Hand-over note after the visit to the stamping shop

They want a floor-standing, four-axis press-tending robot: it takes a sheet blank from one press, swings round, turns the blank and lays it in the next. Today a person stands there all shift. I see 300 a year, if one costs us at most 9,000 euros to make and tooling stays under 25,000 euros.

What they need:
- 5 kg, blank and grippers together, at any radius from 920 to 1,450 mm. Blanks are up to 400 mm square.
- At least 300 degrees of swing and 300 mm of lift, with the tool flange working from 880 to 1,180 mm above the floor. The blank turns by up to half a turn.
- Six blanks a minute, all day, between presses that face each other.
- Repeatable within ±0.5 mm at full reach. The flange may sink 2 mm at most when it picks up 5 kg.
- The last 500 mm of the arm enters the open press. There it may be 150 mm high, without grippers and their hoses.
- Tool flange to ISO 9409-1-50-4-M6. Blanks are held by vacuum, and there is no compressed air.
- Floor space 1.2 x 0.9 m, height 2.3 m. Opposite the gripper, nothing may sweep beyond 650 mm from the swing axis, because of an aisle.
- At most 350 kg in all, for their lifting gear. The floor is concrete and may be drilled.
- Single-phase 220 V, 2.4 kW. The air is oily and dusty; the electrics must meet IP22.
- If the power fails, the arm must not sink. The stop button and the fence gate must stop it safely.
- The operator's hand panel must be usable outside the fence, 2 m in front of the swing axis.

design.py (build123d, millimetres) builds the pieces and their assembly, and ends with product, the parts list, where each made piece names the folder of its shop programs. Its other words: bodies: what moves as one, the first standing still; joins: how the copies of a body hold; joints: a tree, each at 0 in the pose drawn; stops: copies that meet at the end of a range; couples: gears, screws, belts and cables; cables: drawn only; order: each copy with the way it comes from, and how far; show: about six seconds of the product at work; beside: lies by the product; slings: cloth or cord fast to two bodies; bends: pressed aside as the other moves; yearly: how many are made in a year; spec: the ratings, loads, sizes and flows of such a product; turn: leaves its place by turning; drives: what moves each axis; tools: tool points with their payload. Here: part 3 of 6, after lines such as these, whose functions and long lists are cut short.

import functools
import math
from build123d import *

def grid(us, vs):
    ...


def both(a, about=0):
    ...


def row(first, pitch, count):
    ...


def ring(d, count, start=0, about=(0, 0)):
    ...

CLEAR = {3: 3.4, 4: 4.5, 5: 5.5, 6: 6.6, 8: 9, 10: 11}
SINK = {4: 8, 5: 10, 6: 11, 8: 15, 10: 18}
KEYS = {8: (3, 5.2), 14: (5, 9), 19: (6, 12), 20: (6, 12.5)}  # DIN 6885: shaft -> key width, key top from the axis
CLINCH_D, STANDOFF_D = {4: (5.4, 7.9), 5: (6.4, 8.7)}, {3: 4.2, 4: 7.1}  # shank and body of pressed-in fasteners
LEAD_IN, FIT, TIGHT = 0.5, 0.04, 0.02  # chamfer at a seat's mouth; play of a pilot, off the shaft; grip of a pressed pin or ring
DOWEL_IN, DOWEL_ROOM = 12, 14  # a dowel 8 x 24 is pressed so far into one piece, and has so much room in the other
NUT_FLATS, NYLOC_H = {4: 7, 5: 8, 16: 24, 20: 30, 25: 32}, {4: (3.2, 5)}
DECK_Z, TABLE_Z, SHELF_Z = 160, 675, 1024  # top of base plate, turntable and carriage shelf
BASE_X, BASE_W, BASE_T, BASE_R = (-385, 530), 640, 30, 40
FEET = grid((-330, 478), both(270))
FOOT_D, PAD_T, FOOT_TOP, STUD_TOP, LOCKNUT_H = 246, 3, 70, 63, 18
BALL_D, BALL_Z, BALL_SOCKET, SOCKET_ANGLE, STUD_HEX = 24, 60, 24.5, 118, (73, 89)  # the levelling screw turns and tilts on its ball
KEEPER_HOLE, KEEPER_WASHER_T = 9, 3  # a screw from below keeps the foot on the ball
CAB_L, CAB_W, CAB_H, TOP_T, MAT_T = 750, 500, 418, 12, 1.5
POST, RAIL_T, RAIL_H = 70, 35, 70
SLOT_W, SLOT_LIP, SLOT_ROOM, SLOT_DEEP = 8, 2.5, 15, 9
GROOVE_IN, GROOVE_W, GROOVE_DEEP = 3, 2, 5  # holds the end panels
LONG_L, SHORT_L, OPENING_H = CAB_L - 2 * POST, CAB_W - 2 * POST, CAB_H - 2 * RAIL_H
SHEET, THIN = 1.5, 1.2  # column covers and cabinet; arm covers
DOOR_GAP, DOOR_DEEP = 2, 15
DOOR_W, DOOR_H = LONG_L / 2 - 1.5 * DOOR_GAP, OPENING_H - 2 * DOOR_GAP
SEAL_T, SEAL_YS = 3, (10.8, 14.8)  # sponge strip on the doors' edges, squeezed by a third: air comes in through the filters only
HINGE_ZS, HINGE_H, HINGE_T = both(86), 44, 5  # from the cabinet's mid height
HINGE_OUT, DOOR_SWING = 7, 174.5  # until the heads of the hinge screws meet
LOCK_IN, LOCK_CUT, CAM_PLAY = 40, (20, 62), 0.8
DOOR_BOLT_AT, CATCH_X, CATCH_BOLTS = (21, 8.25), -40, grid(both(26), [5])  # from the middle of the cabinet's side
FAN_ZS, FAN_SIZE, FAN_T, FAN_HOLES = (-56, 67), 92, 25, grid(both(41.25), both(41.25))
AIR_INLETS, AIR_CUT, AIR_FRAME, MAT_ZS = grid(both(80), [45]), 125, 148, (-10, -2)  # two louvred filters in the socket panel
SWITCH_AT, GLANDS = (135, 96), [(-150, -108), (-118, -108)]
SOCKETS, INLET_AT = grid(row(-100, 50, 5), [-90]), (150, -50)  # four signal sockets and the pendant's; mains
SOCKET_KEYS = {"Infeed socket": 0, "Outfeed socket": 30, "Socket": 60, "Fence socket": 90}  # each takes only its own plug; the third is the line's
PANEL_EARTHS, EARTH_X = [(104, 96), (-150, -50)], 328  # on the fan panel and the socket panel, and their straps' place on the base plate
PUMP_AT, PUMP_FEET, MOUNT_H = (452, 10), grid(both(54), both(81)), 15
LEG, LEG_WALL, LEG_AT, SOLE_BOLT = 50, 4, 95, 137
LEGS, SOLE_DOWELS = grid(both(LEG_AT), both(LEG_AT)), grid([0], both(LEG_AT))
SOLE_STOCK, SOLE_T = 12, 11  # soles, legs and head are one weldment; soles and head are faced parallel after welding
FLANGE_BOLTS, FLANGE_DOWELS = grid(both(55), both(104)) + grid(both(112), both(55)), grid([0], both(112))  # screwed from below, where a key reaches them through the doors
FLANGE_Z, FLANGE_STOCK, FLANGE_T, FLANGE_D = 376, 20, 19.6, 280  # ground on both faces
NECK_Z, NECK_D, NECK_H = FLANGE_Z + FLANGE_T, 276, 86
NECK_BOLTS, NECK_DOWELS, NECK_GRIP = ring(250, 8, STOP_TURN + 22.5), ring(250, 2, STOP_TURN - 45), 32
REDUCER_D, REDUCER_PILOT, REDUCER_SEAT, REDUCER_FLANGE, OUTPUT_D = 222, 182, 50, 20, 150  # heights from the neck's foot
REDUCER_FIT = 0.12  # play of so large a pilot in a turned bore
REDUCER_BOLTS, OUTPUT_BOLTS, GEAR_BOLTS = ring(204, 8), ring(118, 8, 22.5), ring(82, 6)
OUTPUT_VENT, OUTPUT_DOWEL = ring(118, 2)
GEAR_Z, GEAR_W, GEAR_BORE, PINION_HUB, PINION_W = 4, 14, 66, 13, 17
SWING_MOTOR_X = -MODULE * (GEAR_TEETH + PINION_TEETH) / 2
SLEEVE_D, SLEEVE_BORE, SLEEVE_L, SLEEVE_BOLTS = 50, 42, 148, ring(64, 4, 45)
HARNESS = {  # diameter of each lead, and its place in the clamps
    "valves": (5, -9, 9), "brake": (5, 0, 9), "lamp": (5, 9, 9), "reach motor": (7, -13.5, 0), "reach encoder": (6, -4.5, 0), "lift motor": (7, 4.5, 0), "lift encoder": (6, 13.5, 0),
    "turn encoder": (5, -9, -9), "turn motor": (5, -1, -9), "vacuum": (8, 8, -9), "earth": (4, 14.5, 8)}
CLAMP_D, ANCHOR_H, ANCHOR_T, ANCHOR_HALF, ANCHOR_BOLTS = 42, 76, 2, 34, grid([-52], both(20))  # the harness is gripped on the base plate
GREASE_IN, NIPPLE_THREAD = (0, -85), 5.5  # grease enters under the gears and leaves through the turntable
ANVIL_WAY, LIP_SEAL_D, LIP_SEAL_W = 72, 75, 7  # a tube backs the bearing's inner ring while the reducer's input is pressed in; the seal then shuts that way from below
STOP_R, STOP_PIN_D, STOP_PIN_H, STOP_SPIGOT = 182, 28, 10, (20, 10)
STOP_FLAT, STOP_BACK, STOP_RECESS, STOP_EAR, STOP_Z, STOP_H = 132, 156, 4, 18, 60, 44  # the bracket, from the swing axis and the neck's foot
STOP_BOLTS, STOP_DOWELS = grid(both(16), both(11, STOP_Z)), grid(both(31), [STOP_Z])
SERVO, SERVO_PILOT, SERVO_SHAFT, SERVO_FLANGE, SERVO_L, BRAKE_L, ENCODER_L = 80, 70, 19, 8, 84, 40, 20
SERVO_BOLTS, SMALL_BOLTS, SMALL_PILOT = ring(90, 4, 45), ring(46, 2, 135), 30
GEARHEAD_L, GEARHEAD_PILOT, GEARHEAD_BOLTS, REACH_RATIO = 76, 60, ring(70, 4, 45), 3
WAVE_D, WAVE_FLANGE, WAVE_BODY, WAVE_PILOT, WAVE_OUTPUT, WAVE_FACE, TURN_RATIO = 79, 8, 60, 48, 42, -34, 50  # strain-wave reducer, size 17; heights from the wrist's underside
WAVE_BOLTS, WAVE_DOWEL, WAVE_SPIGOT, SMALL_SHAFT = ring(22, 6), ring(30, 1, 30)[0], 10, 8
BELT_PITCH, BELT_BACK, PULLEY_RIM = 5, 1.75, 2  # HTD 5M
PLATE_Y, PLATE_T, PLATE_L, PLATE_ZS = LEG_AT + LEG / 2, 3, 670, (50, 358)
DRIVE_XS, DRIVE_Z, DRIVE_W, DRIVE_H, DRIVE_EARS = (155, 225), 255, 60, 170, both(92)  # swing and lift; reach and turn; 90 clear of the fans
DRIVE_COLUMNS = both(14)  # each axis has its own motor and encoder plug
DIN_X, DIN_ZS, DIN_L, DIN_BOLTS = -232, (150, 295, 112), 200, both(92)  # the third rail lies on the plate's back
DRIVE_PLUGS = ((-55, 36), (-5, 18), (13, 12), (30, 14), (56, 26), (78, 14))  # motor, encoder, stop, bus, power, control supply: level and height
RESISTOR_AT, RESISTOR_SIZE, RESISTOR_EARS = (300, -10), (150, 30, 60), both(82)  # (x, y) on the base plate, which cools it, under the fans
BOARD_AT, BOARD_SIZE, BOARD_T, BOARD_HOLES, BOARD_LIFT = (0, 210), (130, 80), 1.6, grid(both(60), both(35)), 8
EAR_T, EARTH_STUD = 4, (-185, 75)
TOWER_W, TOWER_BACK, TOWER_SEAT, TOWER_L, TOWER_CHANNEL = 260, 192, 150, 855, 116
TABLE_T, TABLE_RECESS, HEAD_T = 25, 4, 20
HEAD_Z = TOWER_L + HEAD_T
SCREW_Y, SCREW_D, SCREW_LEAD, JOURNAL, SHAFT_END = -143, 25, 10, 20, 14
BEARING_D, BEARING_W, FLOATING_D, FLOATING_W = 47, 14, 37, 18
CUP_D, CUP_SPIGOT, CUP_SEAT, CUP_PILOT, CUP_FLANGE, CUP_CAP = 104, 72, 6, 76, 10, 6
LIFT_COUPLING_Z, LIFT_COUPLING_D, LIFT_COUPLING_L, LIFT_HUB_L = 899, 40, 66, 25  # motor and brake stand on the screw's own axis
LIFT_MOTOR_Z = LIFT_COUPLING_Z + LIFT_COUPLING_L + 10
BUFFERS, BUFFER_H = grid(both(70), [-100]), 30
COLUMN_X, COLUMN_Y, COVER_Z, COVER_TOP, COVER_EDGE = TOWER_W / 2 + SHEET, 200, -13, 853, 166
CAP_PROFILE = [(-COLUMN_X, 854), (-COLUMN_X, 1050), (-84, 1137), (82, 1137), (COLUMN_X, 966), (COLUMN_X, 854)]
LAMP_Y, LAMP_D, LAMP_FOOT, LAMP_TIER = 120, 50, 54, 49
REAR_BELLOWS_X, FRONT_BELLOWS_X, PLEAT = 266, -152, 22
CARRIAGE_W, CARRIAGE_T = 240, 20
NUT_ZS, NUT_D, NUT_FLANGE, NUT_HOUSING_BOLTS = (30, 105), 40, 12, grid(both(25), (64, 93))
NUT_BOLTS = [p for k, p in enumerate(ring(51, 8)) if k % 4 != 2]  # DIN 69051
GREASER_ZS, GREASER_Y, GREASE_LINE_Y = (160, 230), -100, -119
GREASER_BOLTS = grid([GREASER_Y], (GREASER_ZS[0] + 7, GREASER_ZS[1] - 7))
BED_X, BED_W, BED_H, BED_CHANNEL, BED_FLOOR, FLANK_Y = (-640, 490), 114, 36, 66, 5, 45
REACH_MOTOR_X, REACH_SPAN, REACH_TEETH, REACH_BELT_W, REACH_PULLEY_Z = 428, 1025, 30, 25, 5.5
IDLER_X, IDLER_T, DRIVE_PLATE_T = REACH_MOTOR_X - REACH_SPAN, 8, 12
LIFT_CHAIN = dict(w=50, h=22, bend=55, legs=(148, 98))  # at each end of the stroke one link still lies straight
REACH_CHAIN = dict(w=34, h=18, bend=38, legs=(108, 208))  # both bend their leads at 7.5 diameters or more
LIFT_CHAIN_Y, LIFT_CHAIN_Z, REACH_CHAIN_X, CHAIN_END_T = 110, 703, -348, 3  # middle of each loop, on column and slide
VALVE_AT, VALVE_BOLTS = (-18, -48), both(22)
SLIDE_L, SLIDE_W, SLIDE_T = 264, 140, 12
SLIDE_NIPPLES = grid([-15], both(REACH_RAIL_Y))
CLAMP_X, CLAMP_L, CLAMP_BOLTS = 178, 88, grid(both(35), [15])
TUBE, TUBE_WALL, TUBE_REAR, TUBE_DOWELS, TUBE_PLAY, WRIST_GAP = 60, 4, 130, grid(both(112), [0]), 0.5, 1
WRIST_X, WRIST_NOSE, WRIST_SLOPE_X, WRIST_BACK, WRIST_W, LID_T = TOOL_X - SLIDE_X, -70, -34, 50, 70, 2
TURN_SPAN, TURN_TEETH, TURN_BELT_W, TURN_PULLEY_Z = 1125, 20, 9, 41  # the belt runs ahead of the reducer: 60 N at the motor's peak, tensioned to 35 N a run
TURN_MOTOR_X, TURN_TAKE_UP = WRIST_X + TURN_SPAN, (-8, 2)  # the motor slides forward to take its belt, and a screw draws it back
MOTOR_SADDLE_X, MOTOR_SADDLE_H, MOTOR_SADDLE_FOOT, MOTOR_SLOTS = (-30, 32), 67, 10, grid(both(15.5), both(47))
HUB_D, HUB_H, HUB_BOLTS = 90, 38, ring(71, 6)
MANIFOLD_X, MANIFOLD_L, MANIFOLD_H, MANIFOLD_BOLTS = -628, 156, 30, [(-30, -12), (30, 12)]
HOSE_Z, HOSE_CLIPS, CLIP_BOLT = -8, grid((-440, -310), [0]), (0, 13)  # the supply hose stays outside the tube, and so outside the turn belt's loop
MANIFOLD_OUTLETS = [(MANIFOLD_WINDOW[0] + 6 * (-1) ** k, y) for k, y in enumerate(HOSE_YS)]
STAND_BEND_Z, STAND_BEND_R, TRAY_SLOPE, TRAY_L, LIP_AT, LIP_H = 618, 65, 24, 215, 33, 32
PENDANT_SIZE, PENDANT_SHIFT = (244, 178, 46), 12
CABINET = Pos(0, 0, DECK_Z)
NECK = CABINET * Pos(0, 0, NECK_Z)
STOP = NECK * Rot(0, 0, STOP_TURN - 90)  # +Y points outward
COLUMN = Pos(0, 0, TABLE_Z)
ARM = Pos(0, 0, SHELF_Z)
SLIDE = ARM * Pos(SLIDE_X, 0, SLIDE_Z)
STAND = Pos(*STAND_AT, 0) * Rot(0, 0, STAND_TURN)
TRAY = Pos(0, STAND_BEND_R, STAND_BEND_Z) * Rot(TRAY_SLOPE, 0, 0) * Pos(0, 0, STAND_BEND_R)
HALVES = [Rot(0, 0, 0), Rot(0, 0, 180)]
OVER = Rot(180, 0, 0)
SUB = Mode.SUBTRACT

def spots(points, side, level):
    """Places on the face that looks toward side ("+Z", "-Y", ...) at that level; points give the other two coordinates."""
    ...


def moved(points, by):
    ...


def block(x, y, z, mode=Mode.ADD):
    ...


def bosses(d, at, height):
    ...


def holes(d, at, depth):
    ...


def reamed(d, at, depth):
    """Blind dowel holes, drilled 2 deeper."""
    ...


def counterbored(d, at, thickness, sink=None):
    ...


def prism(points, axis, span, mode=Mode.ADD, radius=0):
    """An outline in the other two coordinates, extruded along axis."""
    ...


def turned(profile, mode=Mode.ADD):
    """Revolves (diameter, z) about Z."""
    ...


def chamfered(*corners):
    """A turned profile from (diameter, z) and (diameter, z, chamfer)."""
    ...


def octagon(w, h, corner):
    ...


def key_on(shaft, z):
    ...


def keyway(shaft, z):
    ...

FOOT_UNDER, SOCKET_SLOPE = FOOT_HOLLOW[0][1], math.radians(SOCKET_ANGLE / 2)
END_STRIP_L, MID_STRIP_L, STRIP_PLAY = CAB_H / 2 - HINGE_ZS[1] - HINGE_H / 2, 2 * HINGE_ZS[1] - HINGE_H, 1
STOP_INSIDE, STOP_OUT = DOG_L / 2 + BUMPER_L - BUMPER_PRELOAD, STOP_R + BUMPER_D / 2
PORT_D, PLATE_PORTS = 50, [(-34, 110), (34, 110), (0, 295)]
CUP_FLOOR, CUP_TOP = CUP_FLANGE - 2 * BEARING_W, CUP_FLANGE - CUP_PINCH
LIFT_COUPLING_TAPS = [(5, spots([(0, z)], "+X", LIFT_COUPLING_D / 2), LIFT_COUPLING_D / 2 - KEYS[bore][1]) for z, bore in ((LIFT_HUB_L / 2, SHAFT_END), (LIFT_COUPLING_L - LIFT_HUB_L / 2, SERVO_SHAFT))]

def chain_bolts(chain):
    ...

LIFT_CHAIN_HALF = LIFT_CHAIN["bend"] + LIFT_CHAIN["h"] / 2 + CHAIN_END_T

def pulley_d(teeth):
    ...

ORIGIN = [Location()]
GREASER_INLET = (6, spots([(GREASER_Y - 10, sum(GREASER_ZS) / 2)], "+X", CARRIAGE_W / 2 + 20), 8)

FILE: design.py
def make_nut(d, height):
    flat = NUT_FLATS[d] / 2
    with BuildPart() as nut:
        with BuildSketch():
            RegularPolygon(flat, 6, major_radius=False)
            Circle(d / 2, mode=SUB)
        extrude(amount=height)
        with BuildSketch(Plane.XZ):
            Polygon((0, 0), (flat, 0), (1.16 * flat, 0.125 * flat), (1.16 * flat, height - 0.125 * flat), (flat, height), (0, height), align=None)
        revolve(axis=Axis.Z, mode=Mode.INTERSECT)
    return nut.part


KEEPER_TAP = (6, spots([(0, 0)], "-Z", BALL_Z - BALL_D / 2), 16)


def make_levelling_screw():
    """One piece: ball, neck, hexagon and thread."""
    top = DECK_Z + STUD_TOP
    with BuildPart() as stud:
        with Locations((0, 0, BALL_Z)):
            Sphere(BALL_D / 2)
        turned(chamfered((0, BALL_Z), (18, BALL_Z), (18, STUD_HEX[0]), (20, STUD_HEX[0]), (20, top, 1.2), (0, top)))
        with Locations((0, 0, STUD_HEX[0])):
            add(make_nut(20, STUD_HEX[1] - STUD_HEX[0]))
        holes(*KEEPER_TAP)
    return stud.part


def make_nyloc(d):
    low, high = NYLOC_H[d]
    with BuildPart() as nut:
        add(make_nut(d, low))
        turned([(d, low), (0.94 * NUT_FLATS[d], low), (0.8 * NUT_FLATS[d], high), (d, high)])
    return nut.part


def make_grease_fitting(nipple):
    """M6: a nipple to DIN 71412, or a relief plug."""
    with BuildPart() as fitting:
        with BuildSketch():
            RegularPolygon(3.5 if nipple else 5, 6, major_radius=False)
        extrude(amount=3)
        turned([(0, -NIPPLE_THREAD), (6, -NIPPLE_THREAD), (6, 0), (0, 0)])
        if nipple:
            turned([(0, 3), (4.8, 3), (4.8, 5), (6.5, 7), (4, 10), (0, 10)])
    return fitting.part


def make_grease_tee():
    with BuildPart() as tee:
        block(both(8), both(5), (-10, 0))
        bosses(6, ORIGIN, NIPPLE_THREAD)
    return tee.part


def make_greaser():
    """One nipple feeds the four lift blocks and the ball nut; its outlets look behind the carriage plate."""
    x = CARRIAGE_W / 2
    with BuildPart() as greaser:
        block((x, x + 20), (GREASE_LINE_Y - 6, GREASER_Y + 7), GREASER_ZS)
        holes(CLEAR[4], spots(GREASER_BOLTS, "+X", x + 20), 20)
        holes(*GREASER_INLET)
    return greaser.part


def make_round(*profile):
    """Any plain turned standard part."""
    with BuildPart() as part:
        turned(profile)
    return part.part


def make_ring(bore, outside, height):
    return make_round((bore, 0), (outside, 0), (outside, height), (bore, height))


def make_dowel(d, length):
    return make_round(*chamfered((0, 0), (d, 0, d / 10), (d, length, d / 10), (0, length)))


def make_clinch_nut(d):
    shank, body = CLINCH_D[d]
    return make_round((d, -0.9), (shank, -0.9), (shank, 0), (body, 0), (body, 2), (d, 2))


def make_clinch_stud(d, length):
    return make_round((0, 0), (d, 0), (d, length - 0.6), (d - 1.2, length), (0, length))


def make_o_ring(bore, cord):
    with BuildPart() as seal:
        Torus((bore + cord) / 2, cord / 2)
    return seal.part


def make_lip_seal():
    d, w = LIP_SEAL_D, LIP_SEAL_W
    return make_round((SLEEVE_D, 4), (56, 0), (d, 0), (d, w), (d - 3, w), (d - 3, 2), (56, 2), (SLEEVE_D + 2, 6), (SLEEVE_D, 6))


def make_inner_ring(bore, outside, width):
    return make_ring(bore, bore + 0.32 * (outside - bore), width)


def make_outer_ring(bore, outside, width):
    inside = bore + 0.32 * (outside - bore) + 0.4
    return make_round(*chamfered((inside, 0), (outside, 0, 0.3), (outside, width, 0.3), (inside, width)))


def make_locknut():
    with BuildPart() as nut:
        turned([(JOURNAL, 0), (26, 0), (26, 1.5), (32, 3), (32, 10), (JOURNAL, 10)])
        with PolarLocations(16, 4):
            Box(4, 4, 30, mode=SUB)
    return nut.part


def make_t_nut():
    with BuildPart() as nut:
        block(both(6.5), (SLOT_LIP, 6.5), both(8))
        block(both(3.9), (0.8, SLOT_LIP), both(8))
        holes(5, spots([(0, 0)], "-Y", 0), 7)
    return nut.part


# ---- Bought units: servos, reducers, guides
def make_servo_stator(core=45):
    """80 frame, 750 W: its face on z = 0, its plugs toward +X."""
    with BuildPart() as stator:
        prism(octagon(SERVO, SERVO, 3), "Z", (-SERVO_FLANGE, 0))
        prism(octagon(SERVO, SERVO, 25), "Z", (-SERVO_L, -SERVO_FLANGE))
        bosses(SERVO_PILOT - FIT, ORIGIN, 3)
        block((SERVO / 2, SERVO / 2 + 12), both(12), (-40, -20))
        holes(CLEAR[6], spots(SERVO_BOLTS, "+Z", 0), SERVO_FLANGE)
        holes(SERVO_SHAFT + 0.1, [Pos(0, 0, 3)], SERVO_L + 3)
        holes(core + 1, [Pos(0, 0, -16)], 54)
    return stator.part


def make_servo_rotor(extra=0, core=45):
    with BuildPart() as rotor:
        turned(chamfered((0, -SERVO_L - extra - 8), (SERVO_SHAFT, -SERVO_L - extra - 8), (SERVO_SHAFT, -69), (core, -69), (core, -17), (SERVO_SHAFT, -17), (SERVO_SHAFT, 35, LEAD_IN), (0, 35)))
        key_on(SERVO_SHAFT, (8, 32))
    return rotor.part


def make_servo_brake():
    with BuildPart() as brake:
        prism(octagon(SERVO, SERVO, 25), "Z", (-BRAKE_L, 0))
        holes(SERVO_SHAFT + 0.1, ORIGIN, BRAKE_L)
    return brake.part


def make_servo_encoder():
    with BuildPart() as encoder:
        turned(chamfered((0, -ENCODER_L), (72, -ENCODER_L, 3), (72, 0), (22, 0), (22, -10), (0, -10)))
        block((30, SERVO / 2 + 12), both(9), (-17, -3))
    return encoder.part


def make_small_stator():
    """40 frame, 100 W, with its encoder; plugs toward -X."""
    with BuildPart() as stator:
        prism(octagon(40, 40, 1), "Z", (-5, 0))
        prism(octagon(40, 40, 13), "Z", (-75, -5))
        bosses(SMALL_PILOT - FIT, ORIGIN, 2.5)
        block((-32, -15), (-1, 11), (-30, -15))
        block((-32, -15), (-14, -2), (-70, -55))
        holes(CLEAR[4], spots(SMALL_BOLTS, "+Z", 0), 5)
        holes(SMALL_SHAFT + 0.1, [Pos(0, 0, 2.5)], 65)
        holes(21, [Pos(0, 0, -10)], 36)
    return stator.part


def make_small_rotor():
    with BuildPart() as rotor:
        turned(chamfered((0, -60), (SMALL_SHAFT, -60), (SMALL_SHAFT, -45), (20, -45), (20, -11), (SMALL_SHAFT, -11), (SMALL_SHAFT, 25, LEAD_IN), (0, 25)))
        key_on(SMALL_SHAFT, (12, 24))
    return rotor.part


COUPLING_Z = 18
COUPLING_TAP = (4, spots([(0, COUPLING_Z - GEARHEAD_L)], "+X", 16.5), 4.2)
GEARHEAD_TAPS = [(6, spots(GEARHEAD_BOLTS, "+Z", 0), 13), (6, spots(SERVO_BOLTS, "-Z", -GEARHEAD_L), 15)]


def make_gearhead_case():
    with BuildPart() as case:
        turned([(20.1, 3), (GEARHEAD_PILOT - FIT, 3), (GEARHEAD_PILOT - FIT, 0), (SERVO, 0), (SERVO, 20 - GEARHEAD_L), (34, 20 - GEARHEAD_L), (34, -33), (56, -33), (56, -18), (20.1, -18)])
        prism(octagon(SERVO, SERVO, 3), "Z", (-GEARHEAD_L, 20 - GEARHEAD_L))
        holes(34, spots([(0, 0)], "-Z", -GEARHEAD_L), 20)
        holes(SERVO_PILOT, spots([(0, 0)], "-Z", -GEARHEAD_L), 3.5)
        holes(6, spots([(0, COUPLING_Z - GEARHEAD_L)], "+X", SERVO / 2), SERVO / 2)  # for the key of the coupling's screw
        for taps in GEARHEAD_TAPS:
            holes(*taps)
    return case.part


GEARHEAD_COLLAR, END_WASHER_T = BED_H + DRIVE_PLATE_T - REACH_PULLEY_Z - REACH_BELT_W - 2 * PULLEY_RIM, 2
SHAFT_END_TAP = (6, spots([(0, 0)], "+Z", 40), 16)


def make_gearhead_output():
    with BuildPart() as output:
        turned(chamfered((0, -22), (25, -22), (25, -32), (54, -32), (54, -19), (20, -19), (20, 3.5), (27, 3.5), (27, GEARHEAD_COLLAR), (20, GEARHEAD_COLLAR), (20, 40, LEAD_IN), (0, 40)))
        key_on(20, (16, 38))
        holes(*SHAFT_END_TAP)
    return output.part


def make_gearhead_input():
    with BuildPart() as sun:
        turned([(SERVO_SHAFT, 4 - GEARHEAD_L), (33, 4 - GEARHEAD_L), (33, -33), (24, -33), (24, -23), (0, -23), (0, 36 - GEARHEAD_L), (SERVO_SHAFT, 36 - GEARHEAD_L)])
        keyway(SERVO_SHAFT, (-GEARHEAD_L, 36 - GEARHEAD_L))
        holes(*COUPLING_TAP)
    return sun.part


WAVE_TAPS, WAVE_SHAFT_TOP = (4, spots(WAVE_BOLTS, "-Z", WAVE_FACE), 10), TURN_PULLEY_Z + TURN_BELT_W + 2 * PULLEY_RIM


def make_wave_case():
    """The circular spline, with the output's cross roller bearing below and the input shaft's bearings above."""
    pilot, neck, low = WAVE_PILOT - FIT, TURN_PULLEY_Z - 3, WAVE_FACE + 1
    with BuildPart() as case:
        turned(chamfered((WAVE_OUTPUT + 0.2, low), (WAVE_BODY, low, LEAD_IN), (WAVE_BODY, -WAVE_FLANGE), (WAVE_D, -WAVE_FLANGE, LEAD_IN), (WAVE_D, 0), (pilot, 0), (pilot, 10, LEAD_IN), (30, 10), (30, neck, 1),
                         (SMALL_SHAFT + 0.1, neck), (SMALL_SHAFT + 0.1, 0), (WAVE_OUTPUT + 0.2, 0), (WAVE_OUTPUT + 0.2, -20), (52.2, -20), (52.2, -30), (WAVE_OUTPUT + 0.2, -30)))
        holes(CLEAR[4], spots(HUB_BOLTS, "+Z", 0), WAVE_FLANGE)
    return case.part


def make_wave_output():
    with BuildPart() as output:
        turned(chamfered((WAVE_SPIGOT, WAVE_FACE, LEAD_IN), (WAVE_OUTPUT, WAVE_FACE), (WAVE_OUTPUT, -29.9), (52, -29.9), (52, -20.1), (WAVE_OUTPUT, -20.1), (WAVE_OUTPUT, -1), (40, -1), (40, -20), (0, -20),
                         (0, WAVE_FACE + 4), (WAVE_SPIGOT, WAVE_FACE + 4)))
        holes(*WAVE_TAPS)
        holes(4 + TIGHT, spots([WAVE_DOWEL], "-Z", WAVE_FACE), 6)
    return output.part

def make_wave_input():
    with BuildPart() as generator:
        turned(chamfered((0, -9), (39.8, -9), (39.8, -0.5), (SMALL_SHAFT, -0.5), (SMALL_SHAFT, WAVE_SHAFT_TOP, LEAD_IN), (0, WAVE_SHAFT_TOP)))
        key_on(SMALL_SHAFT, (TURN_PULLEY_Z + 1, WAVE_SHAFT_TOP - 1))
    return generator.part


OUTPUT_Z = TABLE_Z - TABLE_T + TABLE_RECESS - DECK_Z - NECK_Z
OUTPUT_TAPS, SUN_TAPS = (10, spots(OUTPUT_BOLTS, "+Z", OUTPUT_Z), 18), (5, spots(GEAR_BOLTS, "-Z", GEAR_Z + GEAR_W), 9)


def make_reducer_case():
    pilot, top = REDUCER_PILOT - REDUCER_FIT, REDUCER_SEAT + REDUCER_FLANGE
    with BuildPart() as case:
        turned(chamfered((OUTPUT_D + 0.2, 24), (pilot, 24, 1), (pilot, REDUCER_SEAT), (REDUCER_D, REDUCER_SEAT), (REDUCER_D, top), (pilot, top), (pilot, 88), (OUTPUT_D + 0.2, 88)))
        holes(CLEAR[10], spots(REDUCER_BOLTS, "+Z", top), REDUCER_FLANGE)
    return case.part


def make_reducer_output():
    with BuildPart() as output:
        turned(chamfered((71, 29), (OUTPUT_D - FIT, 29), (OUTPUT_D - FIT, OUTPUT_Z, 1), (SLEEVE_D + 0.2, OUTPUT_Z, 1.5), (SLEEVE_D + 0.2, 62), (71, 62)))
        holes(*OUTPUT_TAPS)
        reamed(8 - TIGHT, spots([OUTPUT_DOWEL], "+Z", OUTPUT_Z), DOWEL_IN)
        holes(5, spots([OUTPUT_VENT], "+Z", OUTPUT_Z), OUTPUT_Z - 56)  # the grease's way out, from the top of the gearing
        holes(5, spots([(0, 59)], "-X", 30), OUTPUT_VENT[0] - 30)
    return output.part


def make_reducer_input():
    face = GEAR_Z + GEAR_W
    with BuildPart() as sun:
        turned(chamfered((54, -10), (65, -10, 1), (65, 0), (GEAR_BORE - FIT, 0), (GEAR_BORE - FIT, face), (96, face), (96, face + 9), (70, face + 9), (70, 61), (54, 61)))
        holes(*SUN_TAPS)
    return sun.part


def rail_outline(guide, play=0):
    w, h = guide["w"] / 2 + play, guide["h"] + play
    half = [(w, 0), (w, 0.3 * h), (w - 2.5, 0.45 * h), (w - 2.5, 0.6 * h), (w, 0.75 * h), (w, h - 1.5), (w - 1.5, h)]
    return half + [(-u, v) for u, v in half[::-1]]


def make_guide_rail(guide, length, bolts):
    with BuildPart() as rail:
        prism(rail_outline(guide), "X", both(length / 2))
        at = spots(grid(bolts, [0]), "+Z", guide["h"])
        holes(guide["clear"], at, guide["h"])
        holes(SINK[guide["bolt"]], at, guide["sink"])
    return rail.part


def block_taps(guide):
    return guide["thread"], spots(guide["holes"], "+Z", guide["block"][2]), guide["tap"]


def make_guide_block(guide):
    length, width, height = guide["block"]
    with BuildPart() as runner:
        block(both(length / 2 - 13), both(width / 2), (5, height))
        block(both(length / 2), both(width / 2 - 1), (5.5, height - 2))  # end caps and wipers
        prism(rail_outline(guide, 0.05), "X", both(length / 2), SUB)
        holes(*block_taps(guide))
    return runner.part


SCREW_SHOULDER = HEAD_Z + CUP_FLOOR
SCREW_TOP, SCREW_RELIEF = LIFT_COUPLING_Z + LIFT_HUB_L, both(1, HEAD_Z + CUP_FLANGE - 2)  # the thread runs out under the upper bearing


def make_ball_screw():
    low, high = SCREW_RELIEF
    with BuildPart() as screw:
        turned(chamfered((0, -FLOATING_W), (JOURNAL, -FLOATING_W, 1), (JOURNAL, 0), (SCREW_D, 0), (SCREW_D, SCREW_SHOULDER), (JOURNAL, SCREW_SHOULDER), (JOURNAL, low), (18.4, low), (18.4, high), (JOURNAL, high),
                         (JOURNAL, LIFT_COUPLING_Z), (SHAFT_END, LIFT_COUPLING_Z), (SHAFT_END, SCREW_TOP, LEAD_IN), (0, SCREW_TOP)))
        key_on(SHAFT_END, (LIFT_COUPLING_Z + 3, SCREW_TOP - 3))
    return screw.part


def make_lift_coupling():
    """Two keyed hubs, whose jaws still drive if the spider between them fails; drawn in one."""
    length, hub = LIFT_COUPLING_L, LIFT_HUB_L
    with BuildPart() as coupling:
        turned(chamfered((SHAFT_END, 0, LEAD_IN), (LIFT_COUPLING_D, 0, 1), (LIFT_COUPLING_D, length, 1), (SERVO_SHAFT, length, LEAD_IN), (SERVO_SHAFT, hub), (SHAFT_END, hub)))
        keyway(SHAFT_END, (0, hub))
        keyway(SERVO_SHAFT, (length - hub, length))
        for tap in LIFT_COUPLING_TAPS:
            holes(*tap)
    return coupling.part


def make_ball_nut():
    with BuildPart() as nut:
        turned(chamfered((SCREW_D + 0.1, -NUT_FLANGE), (62, -NUT_FLANGE), (62, 0), (NUT_D - FIT, 0), (NUT_D - FIT, 68, 1), (SCREW_D + 0.1, 68)))
        block(both(40), both(24), (-NUT_FLANGE, 68), Mode.INTERSECT)
        holes(CLEAR[6], spots(NUT_BOLTS, "+Z", 0), NUT_FLANGE)
    return nut.part


def pulley_set_screw(teeth, belt, bore):
    """The tapped hole over the key: thread, mouth, depth."""
    return 4, spots([(0, PULLEY_RIM + belt / 2)], "+X", pulley_d(teeth) / 2), pulley_d(teeth) / 2 - KEYS[bore][1]


def pulley_teeth(teeth, z):
    with BuildSketch(Plane.XY.offset(z[0])) as wheel:
        Circle(pulley_d(teeth) / 2)
        with PolarLocations(pulley_d(teeth) / 2 - 0.6, teeth):
            Circle(1.6, mode=SUB)
    extrude(wheel.sketch, z[1] - z[0])


def make_pulley(teeth, belt, bore, recess=0):
    height = belt + 2 * PULLEY_RIM
    with BuildPart() as pulley:
        pulley_teeth(teeth, (0, height))
        bosses(pulley_d(teeth) + 5, [Location(), Pos(0, 0, height - 1.2)], 1.2)
        holes(bore, [Pos(0, 0, height)], height)
        keyway(bore, (0, height))
        holes(*pulley_set_screw(teeth, belt, bore))
        if recess:
            holes(bore + 9, [OVER], recess)  # for the end washer
    return pulley.part


IDLER_ZS = (REACH_PULLEY_Z - BED_H, REACH_PULLEY_Z + REACH_BELT_W + 2 * PULLEY_RIM - BED_H)


def make_idler():
    low, high = IDLER_ZS
    with BuildPart() as idler:
        pulley_teeth(REACH_TEETH, IDLER_ZS)
        bosses(pulley_d(REACH_TEETH) + 5, [Pos(0, 0, low), Pos(0, 0, high - 1.2)], 1.2)
        holes(12.1, ORIGIN, -low)
        holes(20, spots([(0, 0)], "-Z", low), 4)
    return idler.part


def make_idler_stud():
    low, high = IDLER_ZS
    return make_round((0, low + 0.5), (18, low + 0.5), (18, low + 3.9), (12, low + 3.9), (12, high + 0.1), (18, high + 0.1), (18, 0), (10, 0), (10, IDLER_T), (0, IDLER_T))


def make_belt(teeth, span, width):
    """Its back, on two like pulleys along X; the teeth are not drawn."""
    with BuildPart() as belt:
        with BuildSketch():
            SlotCenterToCenter(span, pulley_d(teeth) + 2 * BELT_BACK)
            SlotCenterToCenter(span, pulley_d(teeth), mode=SUB)
        extrude(amount=width)
    return belt.part


def make_buffer():
    return make_round((0, -10), (6, -10), (6, 0), (25, 0), (25, BUFFER_H - 4), (19, BUFFER_H), (0, BUFFER_H))


def chain_end(chain, x, z):
    """The plate of an end link, with two ears."""
    block((x - 24, x), both(chain["w"] / 2 + 10.5), z)


def make_drag_chain(chain):
    """Its loop lies about Y and its runs point along +X, the first below."""
    w, h, bend, (lower, upper) = chain["w"], chain["h"], chain["bend"], chain["legs"]
    outer, inner = bend + h / 2, bend - h / 2
    links = [Pos(x, -bend) * Rot(0, 0, 0) for x in row(lower - 12, -20, (lower - 12) // 20 + 1)] + [Pos(x, bend) * Rot(0, 0, 180) for x in row(upper - 12, -20, (upper - 12) // 20 + 1)]
    links += [Rot(0, 0, -a) * Pos(0, -bend) for a in row(18, 36, 5)]
    with BuildPart() as carrier:
        with BuildSketch(Plane.XZ, mode=Mode.PRIVATE) as cheek:
            Circle(outer)
            Circle(inner, mode=SUB)
            Rectangle(2 * outer, 2 * outer, align=(Align.MIN, Align.CENTER), mode=SUB)
            for length, z in ((lower, -bend), (upper, bend)):
                with Locations((length / 2, z)):
                    Rectangle(length, h)
            with Locations(*links):
                Circle(3, mode=SUB)
        for side in both(1):
            extrude(Pos(0, side * w / 2, 0) * cheek.sketch, 2.5, dir=(0, -side, 0))
        with BuildSketch(Plane.XZ), Locations(*links), Locations((0, h / 2 - 1.5), (0, 1.5 - h / 2)):
            Rectangle(8, 2)
        extrude(amount=w / 2 - 1, both=True)
        chain_end(chain, lower, (-outer - CHAIN_END_T, -outer))
        holes(CLEAR[4], spots(grid([lower - 12], chain_bolts(chain)), "+Z", -outer), CHAIN_END_T)
    return carrier.part


def chain_end_holes(chain):
    return CLEAR[4], spots(grid([chain["legs"][1] - 12], chain_bolts(chain)), "+Z", chain["bend"] + chain["h"] / 2 + CHAIN_END_T), CHAIN_END_T


def make_chain_end(chain):
    outer = chain["bend"] + chain["h"] / 2
    with BuildPart() as end:
        chain_end(chain, chain["legs"][1], (outer, outer + CHAIN_END_T))
        holes(*chain_end_holes(chain))
    return end.part


BELLOWS_H = SHELF_Z - THIN - TABLE_Z - COVER_Z - SHEET


def make_bellows(width):
    folds = 36
    zigzag = [((k % 2 - 0.5) * (PLEAT - 1), 2 + (BELLOWS_H - 4) * k / folds) for k in range(folds + 1)]
    with BuildPart() as bellows:
        prism([(x - 0.6, z) for x, z in zigzag] + [(x + 0.6, z) for x, z in zigzag[::-1]], "Y", both(width / 2))
        for z in (0, BELLOWS_H - 2):
            block(both(PLEAT / 2 + 1), both(width / 2), (z, z + 2))
    return bellows.part


# ---- Bought units: cabinet fittings and switchgear
def make_hinge(side):
    """The post's half (-1), with the pin and two knuckles, or the door's (1), with one."""
    middle, pin = HINGE_H / 4, Pos(0, -HINGE_OUT, 0)
    with BuildPart() as half:
        prism(octagon(56, HINGE_H, 3), "Y", (-HINGE_T, 0))
        block((side, -30 * side), (-HINGE_T, 0), both(HINGE_H / 2), SUB)
        holes(12.4, [pin * Pos(0, 0, HINGE_H / 2)], HINGE_H)
        for low, high in ([both(middle - 0.1)] if side > 0 else [(-2 * middle, -middle), (middle, 2 * middle)]):
            bosses(12, [pin * Pos(0, 0, low)], high - low)
            block((side, 8 * side), (-HINGE_T, 0), (low, high))
        if side > 0:
            holes(5.1, [pin * Pos(0, 0, middle)], 2 * middle)
        else:
            bosses(5, [pin * Pos(0, 0, -middle)], 2 * middle)
        holes(CLEAR[5], spots([(side * POST / 4, 0)], "-Y", -HINGE_T), HINGE_T)
    return half.part


LOCK_DEEP, CAM_Z, LOCK_SCREW_Z = DOOR_DEEP, 14, -16
LOCK_TAPS = (4, spots([(0, LOCK_SCREW_Z)], "+Y", LOCK_DEEP), 9)


def make_lock():
    with BuildPart() as lock:
        prism(octagon(LOCK_CUT[0] + 6, LOCK_CUT[1] + 12, 4), "Y", (-4, 0))
        block(both(LOCK_CUT[0] / 2), (0, LOCK_DEEP), both(LOCK_CUT[1] / 2))
        block(both(7), (-7, -4), (-8, 30))  # flush handle
        bosses(13, spots([(0, -22)], "-Y", -4), 2)  # push button
        holes(*LOCK_TAPS)
        holes(10.1, spots([(0, CAM_Z)], "+Y", LOCK_DEEP), 12)
    return lock.part


def make_lock_cam():
    """It turns behind the edge of the plain door, which is bolted to the rail."""
    face = LOCK_DEEP + CAM_PLAY
    with BuildPart() as cam:
        block((-9, LOCK_IN + 14), (face, face + 3), both(9, CAM_Z))
        chamfer(cam.edges().filter_by(Axis.X).group_by(Axis.Y)[0], 1.5)
        bosses(10, spots([(0, CAM_Z)], "-Y", face), 12 + CAM_PLAY)
    return cam.part


def make_lock_bracket():
    with BuildPart() as bracket:
        block(both(LOCK_CUT[0] / 2 + 3), (SHEET, LOCK_DEEP + 3), both(9, LOCK_SCREW_Z))
        block(both(LOCK_CUT[0] / 2 + 0.5), (SHEET, LOCK_DEEP + 0.5), both(9, LOCK_SCREW_Z), SUB)
        holes(CLEAR[4], spots([(0, LOCK_SCREW_Z)], "+Y", LOCK_DEEP + 3), 3)
    return bracket.part


def make_door_catch():
    with BuildPart() as catch:
        block(both(20), (0, 12), (0, 14))
        block(both(32), (0, 10), (0, 3))
        holes(CLEAR[4], spots(CATCH_BOLTS, "+Z", 3), 3)
    return catch.part


def make_door_seal():
    """Along a door's upper, hinged and lower edge."""
    w, h = DOOR_W / 2, DOOR_H / 2
    with BuildPart() as seal:
        block((-w - SEAL_T, w), SEAL_YS, both(h + SEAL_T))
        block(both(w), SEAL_YS, both(h), SUB)
    return seal.part


def make_stile_seal():
    with BuildPart() as seal:
        block((DOOR_W / 2, DOOR_W / 2 + SEAL_T), SEAL_YS, both(DOOR_H / 2))
    return seal.part


def make_air_filter():
    """Its frame lies on z = 0. The louvres shed drips, and come off for a new mat."""
    body, room = AIR_CUT / 2 - 0.2, AIR_CUT / 2 - 3
    with BuildPart() as case:
        prism(octagon(AIR_FRAME, AIR_FRAME, 3), "Z", (0, 7))
        block(both(body), both(body), (-22, 0))
        block(both(room), both(room), (-22, 7), SUB)
        for y in row(-54, 10, 12):
            prism([(y + 4, 0), (y + 5.5, 0), (y - 4, 7), (y - 5.5, 7)], "X", both(room))
        for x in row(-40, 40, 3):
            block(both(1, x), both(room), (MAT_ZS[0] - 2, MAT_ZS[0]))  # bars behind the mat
        for side in both(1):
            prism([(side * body, -SHEET), (side * (body + 0.8), -SHEET), (side * body, -8)], "Y", both(8))  # catches
            for y in both(8.5):
                block((side * room, side * body), both(0.5, y), (-22, 0), SUB)
    return case.part


def make_filter_mat():
    with BuildPart() as mat:
        block(both(AIR_CUT / 2 - 3), both(AIR_CUT / 2 - 3), MAT_ZS)
    return mat.part


def make_fan():
    with BuildPart() as fan:
        with BuildSketch():
            RectangleRounded(FAN_SIZE, FAN_SIZE, 5)
            Circle(FAN_SIZE / 2 - 2, mode=SUB)
        extrude(amount=-FAN_T)
        with BuildSketch(Plane.XY.offset(-FAN_T)):
            Rectangle(FAN_SIZE - 2, 4)
            Rectangle(4, FAN_SIZE - 2)
        extrude(amount=3)
        bosses(36, [Pos(0, 0, -FAN_T)], 22)
        with PolarLocations(29, 7), Locations(Pos(0, 0, -12) * Rot(35, 0, 0)):
            Box(26, 20, 1.2)
        holes(CLEAR[4], spots(FAN_HOLES, "+Z", 0), FAN_T)
    return fan.part


def make_fan_guard():
    with BuildPart() as guard:
        with BuildSketch():
            for r in row(45, -8, 5):
                Circle(r)
                Circle(r - 1.6, mode=SUB)
            with PolarLocations(34, 4, 45):
                Rectangle(44, 3)
            with Locations(*FAN_HOLES):
                Circle(4.2)
                Circle(CLEAR[4] / 2, mode=SUB)
        extrude(amount=1.6)
    return guard.part


def make_gland():
    with BuildPart() as gland:
        turned([(9, -8), (16, -8), (16, 0), (15.2, 0), (15.2, 5.5), (21.2, 5.5), (21.2, 19), (15.2, 25), (9, 25)])
        with BuildSketch():
            RegularPolygon(9.5, 6, major_radius=False)
            Circle(4.5, mode=SUB)
        extrude(amount=3.5)
    return gland.part


def make_grommet():
    return make_round((PORT_D - 4, -2), (PORT_D + 5, -2), (PORT_D + 5, 0), (PORT_D, 0), (PORT_D, PLATE_T), (PORT_D + 2, PLATE_T), (PORT_D, PLATE_T + 2), (PORT_D - 4, PLATE_T + 2))


def make_harness_clamp():
    wall = ANCHOR_T
    with BuildPart() as insert:
        turned([(0, -18), (CLAMP_D - 1, -18), (CLAMP_D + 1.5, -wall), (CLAMP_D, -wall), (CLAMP_D, 0), (CLAMP_D + 8, 0), (CLAMP_D + 8, 4), (0, 4)])
        for d, *at in HARNESS.values():
            holes(d, spots([at], "+Z", 4), 22)
    return insert.part


def make_sleeve_bush():
    return make_round(*chamfered((SLEEVE_BORE - 3, -15, 0.5), (SLEEVE_BORE, -15, 0.5), (SLEEVE_BORE, 0), (SLEEVE_D - 2, 0), (SLEEVE_D - 2, 3), (SLEEVE_BORE - 3, 3, 2)))


def make_insert(d, wall, ways):
    """A slit rubber plug with a lip on z = 0 and a barb under the wall; each way (diameter, x, y) grips one lead."""
    with BuildPart() as insert:
        turned([(0, -wall - 2), (d - 1, -wall - 2), (d + 1.5, -wall), (d, -wall), (d, 0), (d + 4, 0), (d + 4, 2), (0, 2)])
        for size, *at in ways:
            holes(size, spots([at], "+Z", 2), wall + 4)
    return insert.part


def make_hose_clip():
    with BuildPart() as clip:
        block(both(6), both(6), (HOSE_Z - 6, 0))
        block(both(6), (0, CLIP_BOLT[1] + 6), (-2, 0))
        holes(8, spots([(0, HOSE_Z)], "+X", 6), 12)
        block(both(6), both(3), (HOSE_Z - 6, HOSE_Z), SUB)
        holes(CLEAR[4], spots([CLIP_BOLT], "+Z", 0), 2)
    return clip.part


def make_tube_plug():
    bore = TUBE / 2 - TUBE_WALL
    with BuildPart() as plug:
        block((0, 4), both(TUBE / 2), both(TUBE / 2))
        block((-14, 0), both(bore), both(bore))
        block((-14, 0), both(bore - 2), both(bore - 2), SUB)
    return plug.part


def make_main_switch():
    with BuildPart() as switch:
        block(both(20), both(20), (-30, 0))
        bosses(20, ORIGIN, 13)
        block(both(3), both(9), (13, 26))
    return switch.part


def make_socket(d=20, key=0):
    """Its key stands at an angle of its own."""
    with BuildPart() as socket:
        turned([(0, -16), (d, -16), (d, 0), (d + 7, 0), (d + 7, 3), (d, 3), (d, 14), (d - 5, 14), (d - 5, 5), (0, 5)])
        with Locations(Rot(0, 0, key)):
            block(both(1), (d / 2 - 4.5, d / 2 - 2), (5, 13))
    return socket.part


def make_plug():
    return make_round((20, 5), (26, 5), (26, 22), (19, 24), (19, 44), (12, 56), (0, 56), (0, 14), (20, 14))


def make_servo_drive():
    """For two axes. Its back on y = 0; its plugs and the encoders' battery in front."""
    half = DRIVE_W / 2
    with BuildPart() as drive:
        block(both(half), (-146, 0), both(DRIVE_H / 2))
        block(both(half), (-EAR_T, 0), both(DRIVE_EARS[1] + 7))
        for k, (z, high) in enumerate(DRIVE_PLUGS):
            for x in DRIVE_COLUMNS if k < 2 else [0]:
                block(both(8, x), (-158, -146), both(high / 2, z))
        block((12, half), (-160, -146), (20, 48))
        for y in row(-100, 12, 7):
            block((-half, 8 - half), (y, y + 7), both(DRIVE_H / 2), SUB)  # cooling fins
        holes(CLEAR[4], spots(grid([0], DRIVE_EARS), "-Y", -EAR_T), EAR_T)
    return drive.part


DIN_SECTION = [(0, 13.5), (-6.5, 13.5), (-6.5, 17.5), (-7.5, 17.5), (-7.5, 12.5), (-1, 12.5)]  # EN 60715, 35 x 7.5


def make_din_rail():
    with BuildPart() as rail:
        prism(DIN_SECTION + [(y, -z) for y, z in DIN_SECTION[::-1]], "X", both(DIN_L / 2))
        holes(CLEAR[4], spots(grid(DIN_BOLTS, [0]), "-Y", -1), 1)
    return rail.part


def make_din_unit(width, height, depth, poles, tiers):
    """A unit that clips onto the top-hat rail, with a row of terminals above and below; a second tier lies on its nose."""
    with BuildPart() as unit:
        block(both(width / 2), (-0.7 * depth, -4), both(height / 2))
        block(both(width / 2), (-depth, -0.7 * depth), both(min(height / 2 - 12, 0.3 * height)))
        block(both(width / 2), (-7.5, -6.5), both(17.5), SUB)
        prism([(-6.5, -16.9), (-4, -17.7), (-4, 17.7), (-6.5, 16.9)], "X", both(width / 2), SUB)
        for z in ((16, 17.5), (-17.5, -16), (19, 20.5), (-20.5, -19)):
            block(both(width / 2), (-20, -4 if abs(z[0]) > 18 else -7), z, SUB)  # its two spring catches
        for z, y in ((height / 2 - 6, -0.7 * depth), (height / 2 - 20, -depth))[:tiers]:
            holes(4, spots(grid(row((width / poles - width) / 2, width / poles, poles), both(z)), "-Y", y), 4)
    return unit.part


def make_eared_unit(size, ears):
    """A case with two ears, its back on y = 0 and its front toward +Y."""
    with BuildPart() as unit:
        block(both(size[0] / 2), (0, size[1]), both(size[2] / 2))
        chamfer(unit.edges().filter_by(Axis.X).group_by(Axis.Y)[-1], 3)
        block(both(ears[1] + 7), (0, EAR_T), both(12))
        holes(CLEAR[4], spots(grid(ears, [0]), "+Y", EAR_T), EAR_T)
    return unit.part


PUMP_HEAD_YS, PUMP_AXIS_Z = both(72), 56


def make_pump():
    with BuildPart() as pump:
        with Locations(Pos(0, 0, PUMP_AXIS_Z) * Rot(90, 0, 0)):
            Cylinder(44, 100)
        for y in PUMP_HEAD_YS:
            prism(moved(octagon(92, 104, 18), (0, 55)), "Y", both(24, y))
            bosses(66, [Pos(0, y, 100)], 34)
            prism(moved(octagon(88, 68, 8), (0, y)), "Z", (130, 146))
            for x in both(20):
                prism(moved(octagon(32, 54, 8), (x, y)), "Z", (146, 160))
            bosses(8, spots(grid(both(36), both(27, y)), "+Z", 146), 5)
        for y in {y for x, y in PUMP_FEET}:
            block(both(64), both(11, y), (0, 3))
        holes(CLEAR[5], spots(PUMP_FEET, "+Z", 3), 3)
    return pump.part


def make_pump_cowl():
    with BuildPart() as cowl:
        prism([(-28, 5), (28, 5), (46, 23), (46, 128), (-46, 128), (-46, 23)], "Y", (-110, -96), radius=6)
        holes(66, [Pos(0, PUMP_HEAD_YS[0], 128)], 28)
        for d in (14, 26):
            holes(6, spots(ring(2 * d + 8, d // 2, 0, (0, PUMP_AXIS_Z)), "-Y", -110), 6)
        bosses(7, spots(grid(both(28), [112]), "-Y", -110), 2)
    return cowl.part


def make_pump_elbow():
    """The outlet, turned down, with its silencer."""
    with BuildPart() as elbow:
        bosses(12, spots([(0, 0)], "-Y", 0), 20)
        bosses(13, spots([(0, -15)], "-Z", 5), 26)
    return elbow.part


def make_pump_mount():
    return make_round((0, -8), (5, -8), (5, 0), (20, 0), (20, MOUNT_H), (5, MOUNT_H), (5, MOUNT_H - 8), (0, MOUNT_H - 8))


VALVE_TAPS = (4, spots(grid(VALVE_BOLTS, [0]), "+Z", 0), 8)


def make_valves():
    with BuildPart() as valves:
        block(both(30), both(12), (-22, 0))
        for x in both(14):
            block(both(11, x), both(9), (-40, -22))  # vacuum and release solenoids
        bosses(13, spots([(0, -12)], "+X", 30) + spots([(0, -12)], "-X", -30), 10)
        holes(*VALVE_TAPS)
    return valves.part


def make_display():
    with BuildPart() as display:
        prism(octagon(40, 40, 2), "Y", (-4, 0))
        block(both(16), (0, 24), both(16))
        block(both(13), (-4, -3.5), (-2, 13), SUB)
        bosses(5, spots(grid(row(-9, 9, 3), [-10]), "-Y", -4), 1)
        for side in both(1):
            prism([(side * 16, THIN), (side * 16.6, THIN), (side * 16, 7)], "Z", both(5))  # catches
            block((side * 13.5, side * 14.8), (0, 24), both(16), SUB)
    return display.part


def make_manifold():
    with BuildPart() as manifold:
        block(both(MANIFOLD_L / 2), both(20), (-MANIFOLD_H, 0))
        chamfer(manifold.edges().filter_by(Axis.X).group_by(Axis.Z)[0], 2)
        for side, y in (("+Y", 20), ("-Y", -20)):
            holes(14, spots(grid(row(-40, 26, 3), [-MANIFOLD_H / 2]), side, y), 3)  # plugged ports
        bosses(11, spots(MANIFOLD_OUTLETS, "+Z", 0), TUBE_WALL)  # upright push-in fittings
        bosses(13, spots([(0, HOSE_Z)], "+X", MANIFOLD_L / 2), 10)  # inlet
        bosses(10, spots([(0, 8 - MANIFOLD_H)], "+X", MANIFOLD_L / 2), 1.5)  # drain plug
        counterbored(4, spots(MANIFOLD_BOLTS, "-Z", -MANIFOLD_H), MANIFOLD_H, MANIFOLD_H - 7)
    return manifold.part


def make_lamp_foot():
    return make_round((0, -14), (20, -14), (20, 0), (LAMP_D + 2, 0), (LAMP_D + 2, 8), (LAMP_D, 10), (LAMP_D, LAMP_FOOT), (0, LAMP_FOOT))


def make_lamp_tier():
    return make_round(*chamfered((0, 0), (LAMP_D, 0, 0.6), (LAMP_D, LAMP_TIER, 0.6), (0, LAMP_TIER)))


def make_lamp_top():
    return make_round((0, 0), (LAMP_D, 0), (LAMP_D, 10), (LAMP_D - 10, 15), (0, 15))


BEZEL_AT, SCREEN, STOP_BUTTON_AT, KEY_SWITCH_AT = (2, 8), (146, 112), (90, 62), (-94, 44)
BOOT = Location(Plane((-108, -66, 28), z_dir=(-0.85, -0.5, 0)))


def make_pendant():
    with BuildPart() as pendant:
        prism(octagon(*PENDANT_SIZE[:2], 26), "Z", (0, PENDANT_SIZE[2]), radius=10)
        fillet(pendant.edges().group_by(Axis.Z)[-1], 6)
        prism(moved(octagon(40, 120, 14), (-PENDANT_SIZE[0] / 2, 6)), "Z", (6, 32), radius=4)  # hand grip
        prism(moved(octagon(110, 30, 10), (30, PENDANT_SIZE[1] / 2)), "Z", (14, 42), radius=3)  # hanger
        bosses(20, [BOOT], 38)
        block(both(3, -PENDANT_SIZE[0] / 2 - 20), both(30, 6), (12, 26))  # three-position enabling switch, under the fingers
    return pendant.part


def make_bezel():
    with BuildPart() as bezel:
        prism(octagon(220, 146, 18), "Z", (0, 5), radius=5)
        block(both(SCREEN[0] / 2, -6), both(SCREEN[1] / 2), (1, 5), SUB)
        bosses(6, spots(grid([88], row(-44, 18, 5)) + grid([-92], row(-44, 18, 4)), "+Z", 5), 0.6)  # jog keys
        bosses(20, spots([KEY_SWITCH_AT], "+Z", 5), 6)  # teach and auto
        block(both(1, KEY_SWITCH_AT[0]), both(5, KEY_SWITCH_AT[1]), (7, 11), SUB)
    return bezel.part


def make_screen():
    with BuildPart() as screen:
        block(both(SCREEN[0] / 2, -6), both(SCREEN[1] / 2), (1, 4.5))
    return screen.part


def make_stop_collar():
    return make_round((0, 0), (32, 0), (30, 12), (0, 12))


def make_stop_button():
    return make_round((0, 0), (20, 0), (20, 3), (33, 4), (33, 13), (26, 19), (0, 21))


# ---- Places
SIDES = [CABINET * half * Pos(0, -CAB_W / 2, 0) for half in HALVES]  # outer face on y = 0
ENDS = [CABINET * half * Rot(0, 0, 90) * Pos(0, -CAB_L / 2, 0) for half in HALVES]
FAN_PANEL, SOCKET_PANEL = [end * Pos(0, GROOVE_IN, CAB_H / 2) * Rot(90, 0, 0) for end in ENDS]
PENDANT_SOCKET = SOCKET_PANEL * Pos(*SOCKETS[-1], 0)
PANEL_EARTH = [panel * Pos(*at, 0) for panel, at in zip((FAN_PANEL, SOCKET_PANEL), PANEL_EARTHS)]
RAIL_SEATS = [Pos(0, RAIL_T / 2, RAIL_H / 2), Pos(0, RAIL_T / 2, CAB_H - RAIL_H / 2) * Rot(0, 180, 0)]
RAIL_SLOTS = [Pos(0, 0, z + v) * Rot(0, 90, 0) for z in (RAIL_H / 2, CAB_H - RAIL_H / 2) for v in both(RAIL_H / 4)]
HINGE_SLOT_XS = both(LONG_L / 2 + POST / 4)
HINGES = [side * Pos(x, 0, CAB_H / 2 + z) * Rot(0, 180 * (x > 0), 0) for side in SIDES for x in both(LONG_L / 2) for z in HINGE_ZS]
DOOR_NUTS = [side * Pos(x, SHEET, CAB_H / 2 + z) for side in SIDES for x in both(LONG_L / 2 - POST / 4) for z in HINGE_ZS]
DOOR_X = LONG_L / 2 - DOOR_GAP - DOOR_W / 2
LOCKS = [side * Pos(DOOR_W / 2 - DOOR_X - LOCK_IN, 0, CAB_H / 2) for side in SIDES]
DOOR_BOLTS = [side * Pos(*DOOR_BOLT_AT, CAB_H / 2) * turn * Pos(0, 0, SHEET - DOOR_H / 2) for turn in (Location(), OVER) for side in SIDES]
PLATE_FRONT, PLATE_BACK = CABINET * Pos(0, PLATE_Y, 0), CABINET * Pos(0, PLATE_Y + PLATE_T, 0)
DIN_ROWS = [face * Pos(DIN_X, 0, z) * half for face, z, half in zip((PLATE_FRONT, PLATE_FRONT, PLATE_BACK), DIN_ZS, HALVES[:1] + HALVES)]
RESISTOR = CABINET * Pos(*RESISTOR_AT, 0) * Rot(0, 0, 90) * Rot(90, 0, 0)
BOARD = PLATE_FRONT * Pos(BOARD_AT[0], 0, BOARD_AT[1]) * Rot(-90, 0, 0)
EARTH = PLATE_BACK * spots([EARTH_STUD], "-Y", 0)[0]
PUMP = CABINET * Pos(*PUMP_AT, MOUNT_H)
SWING_SERVO = NECK * Pos(SWING_MOTOR_X, 0, -FLANGE_T) * Rot(0, 0, 180)
PINION = SWING_SERVO * Pos(0, 0, FLANGE_T + GEAR_Z - 2)
SCREW = COLUMN * Pos(0, SCREW_Y, 0)
LIFT_COUPLING = SCREW * Pos(0, 0, LIFT_COUPLING_Z) * Rot(0, 0, 90)
LIFT_SERVO = SCREW * Pos(0, 0, LIFT_MOTOR_Z) * Rot(0, 0, 90) * OVER
UPRIGHT = Location(Plane((0, -TOWER_SEAT, 0), (0, 0, 1), (0, 1, 0)))
LIFT_LOOP = COLUMN * Location(Plane((0, LIFT_CHAIN_Y, LIFT_CHAIN_Z), (0, 0, -1), (1, 0, 0)))
LAMP = COLUMN * Pos(0, LAMP_Y, CAP_PROFILE[2][1])
GEARHEAD = ARM * Pos(REACH_MOTOR_X, 0, BED_H + DRIVE_PLATE_T) * Rot(0, 0, 180) * OVER
REACH_SERVO = GEARHEAD * Pos(0, 0, -GEARHEAD_L)
REACH_PULLEY = ARM * Pos(REACH_MOTOR_X, 0, REACH_PULLEY_Z) * Rot(0, 0, 180)
IDLER = ARM * Pos(IDLER_X, 0, BED_H)
REACH_LOOP = SLIDE * Pos(REACH_CHAIN_X, 0, TUBE + CHAIN_END_T + REACH_CHAIN["bend"] + REACH_CHAIN["h"] / 2)
CLAMP = SLIDE * Pos(CLAMP_X, 0, 0)
TURN_SERVO = SLIDE * Pos(TURN_MOTOR_X, 0, MOTOR_SADDLE_H) * OVER
TURN_PULLEYS = [SLIDE * Pos(x, 0, TURN_PULLEY_Z) for x in (TURN_MOTOR_X, WRIST_X)]
PENDANT = STAND * TRAY * Pos(PENDANT_SHIFT, LIP_AT + PENDANT_SIZE[1] / 2, 0)
BEZEL = PENDANT * Pos(*BEZEL_AT, PENDANT_SIZE[2])


def on(frame, at):
    return [frame * p for p in at]


def flat(points, z=0):
    return [Pos(x, y, z) for x, y in points]


LIFT_CHAIN_EARS = on(LIFT_LOOP, flat(grid([LIFT_CHAIN["legs"][0] - 12], chain_bolts(LIFT_CHAIN)), CHAIN_END_T - LIFT_CHAIN_HALF))
CHAIN_END_EARS = on(LIFT_LOOP, chain_end_holes(LIFT_CHAIN)[1]) + on(REACH_LOOP, chain_end_holes(REACH_CHAIN)[1])
CATCHES = [side * Pos(CATCH_X, DOOR_DEEP, z) * Rot(0, turn, 0) for z, turn in ((RAIL_H, 0), (CAB_H - RAIL_H, 180)) for side in SIDES]
PLACES = {
    "Foot": [Pos(x, y, 0) * HALVES[y > 0] for x, y in FEET], "Foot pad": flat(FEET), "Foot stud": flat(FEET),
    "Foot locknut": flat(FEET, DECK_Z - BASE_T - LOCKNUT_H), "Foot washer": flat(FEET, FOOT_UNDER - KEEPER_WASHER_T),
    "Post": [CABINET * Pos(sx * LONG_L / 2, sy * SHORT_L / 2, 0) * Rot(0, 0, 90 * k) for k, (sx, sy) in enumerate(((1, 1), (-1, 1), (-1, -1), (1, -1)))],
    "Long rail": [side * level for level in RAIL_SEATS for side in SIDES],
    "Short rail": [end * level for level in RAIL_SEATS for end in ENDS],
    "Long strip": [side * slot for slot in RAIL_SLOTS for side in SIDES],
    "Short strip": [end * slot for slot in RAIL_SLOTS for end in ENDS],
    "Post strip": [end * Pos(x, 0, CAB_H / 2) for end in ENDS for x in both(SHORT_L / 2 + POST / 4)],
    "End strip": [side * Pos(x, 0, z) for z in (END_STRIP_L / 2, CAB_H - END_STRIP_L / 2) for side in SIDES for x in HINGE_SLOT_XS],
    "Mid strip": [side * Pos(x, 0, CAB_H / 2) for side in SIDES for x in HINGE_SLOT_XS],

    "T-nut": [side * Pos(x, 0, CAB_H / 2 + z) for z in HINGE_ZS for side in SIDES for x in HINGE_SLOT_XS],
    "Post hinge": HINGES, "Door hinge": HINGES, "Door nut": [p * Rot(-90, 0, 0) for p in DOOR_NUTS], "Door bolt nut": DOOR_BOLTS,
    "Door earth nut": [p * Rot(-90, 0, 0) * Pos(0, 0, 2) for p in DOOR_NUTS[::2]],
    "Lock door": [side * Pos(-DOOR_X, 0, CAB_H / 2) for side in SIDES],
    "Plain door": [side * Pos(DOOR_X, 0, CAB_H / 2) * Rot(0, 180, 0) for side in SIDES],
    "Lock": LOCKS, "Lock cam": LOCKS, "Lock bracket": LOCKS, "Door catch": CATCHES, "Door strike": CATCHES,
    "Air filter": on(SOCKET_PANEL, flat(AIR_INLETS)), "Filter mat": on(SOCKET_PANEL, flat(AIR_INLETS)),
    "Fan": on(FAN_PANEL, flat(grid([0], FAN_ZS), -SHEET)), "Fan guard": on(FAN_PANEL, flat(grid([0], FAN_ZS))),
    "Fan nut": [FAN_PANEL * Pos(0, z, 0) * p for z in FAN_ZS for p in spots(FAN_HOLES, "-Z", -SHEET - FAN_T)],
    "Gland": on(FAN_PANEL, flat(GLANDS)), "Gland nut": on(FAN_PANEL, flat(GLANDS, -SHEET - 8)),
    **{name: [SOCKET_PANEL * Pos(*at, 0)] for name, at in zip(SOCKET_KEYS, SOCKETS)}, "Socket nut": on(SOCKET_PANEL, flat(SOCKETS, -SHEET - 10)),
    "Panel nut": [p * Pos(0, 0, -SHEET) * OVER for p in PANEL_EARTH], "Panel earth nut": [p * Pos(0, 0, -SHEET - 2) * OVER for p in PANEL_EARTH],
    "Pump mount": on(PUMP, flat(PUMP_FEET, -MOUNT_H)), "Pump cowl": on(PUMP, HALVES),
    "Pump pipe": [PUMP * Pos(x, PUMP_HEAD_YS[1] - 27, 153) * Rot(90, 0, 0) for x in both(20)],
    "Pedestal sole": on(CABINET, flat(grid([0], both(LEG_AT)))), "Pedestal leg": on(CABINET, flat(LEGS, SOLE_T)),
    "Sole dowel": on(CABINET, flat(SOLE_DOWELS, -14)), "Flange dowel": on(CABINET, flat(FLANGE_DOWELS, FLANGE_Z - 10)),
    "Neck dowel": on(NECK, flat(NECK_DOWELS, -DOWEL_IN)), "Stop dowel": on(STOP, spots(STOP_DOWELS, "+Y", STOP_FLAT - 12)),
    "Swing bumper": on(STOP, spots([(STOP_R, STOP_Z)], "+X", -STOP_INSIDE) + spots([(STOP_R, STOP_Z)], "-X", STOP_INSIDE)),
    "Grease nipple": on(NECK, spots([GREASE_IN], "-Z", -FLANGE_T)) + on(ARM, GREASER_INLET[1]) + on(SLIDE, flat(SLIDE_NIPPLES)), "Grease tee": on(SLIDE, flat(SLIDE_NIPPLES, -SLIDE_T)),
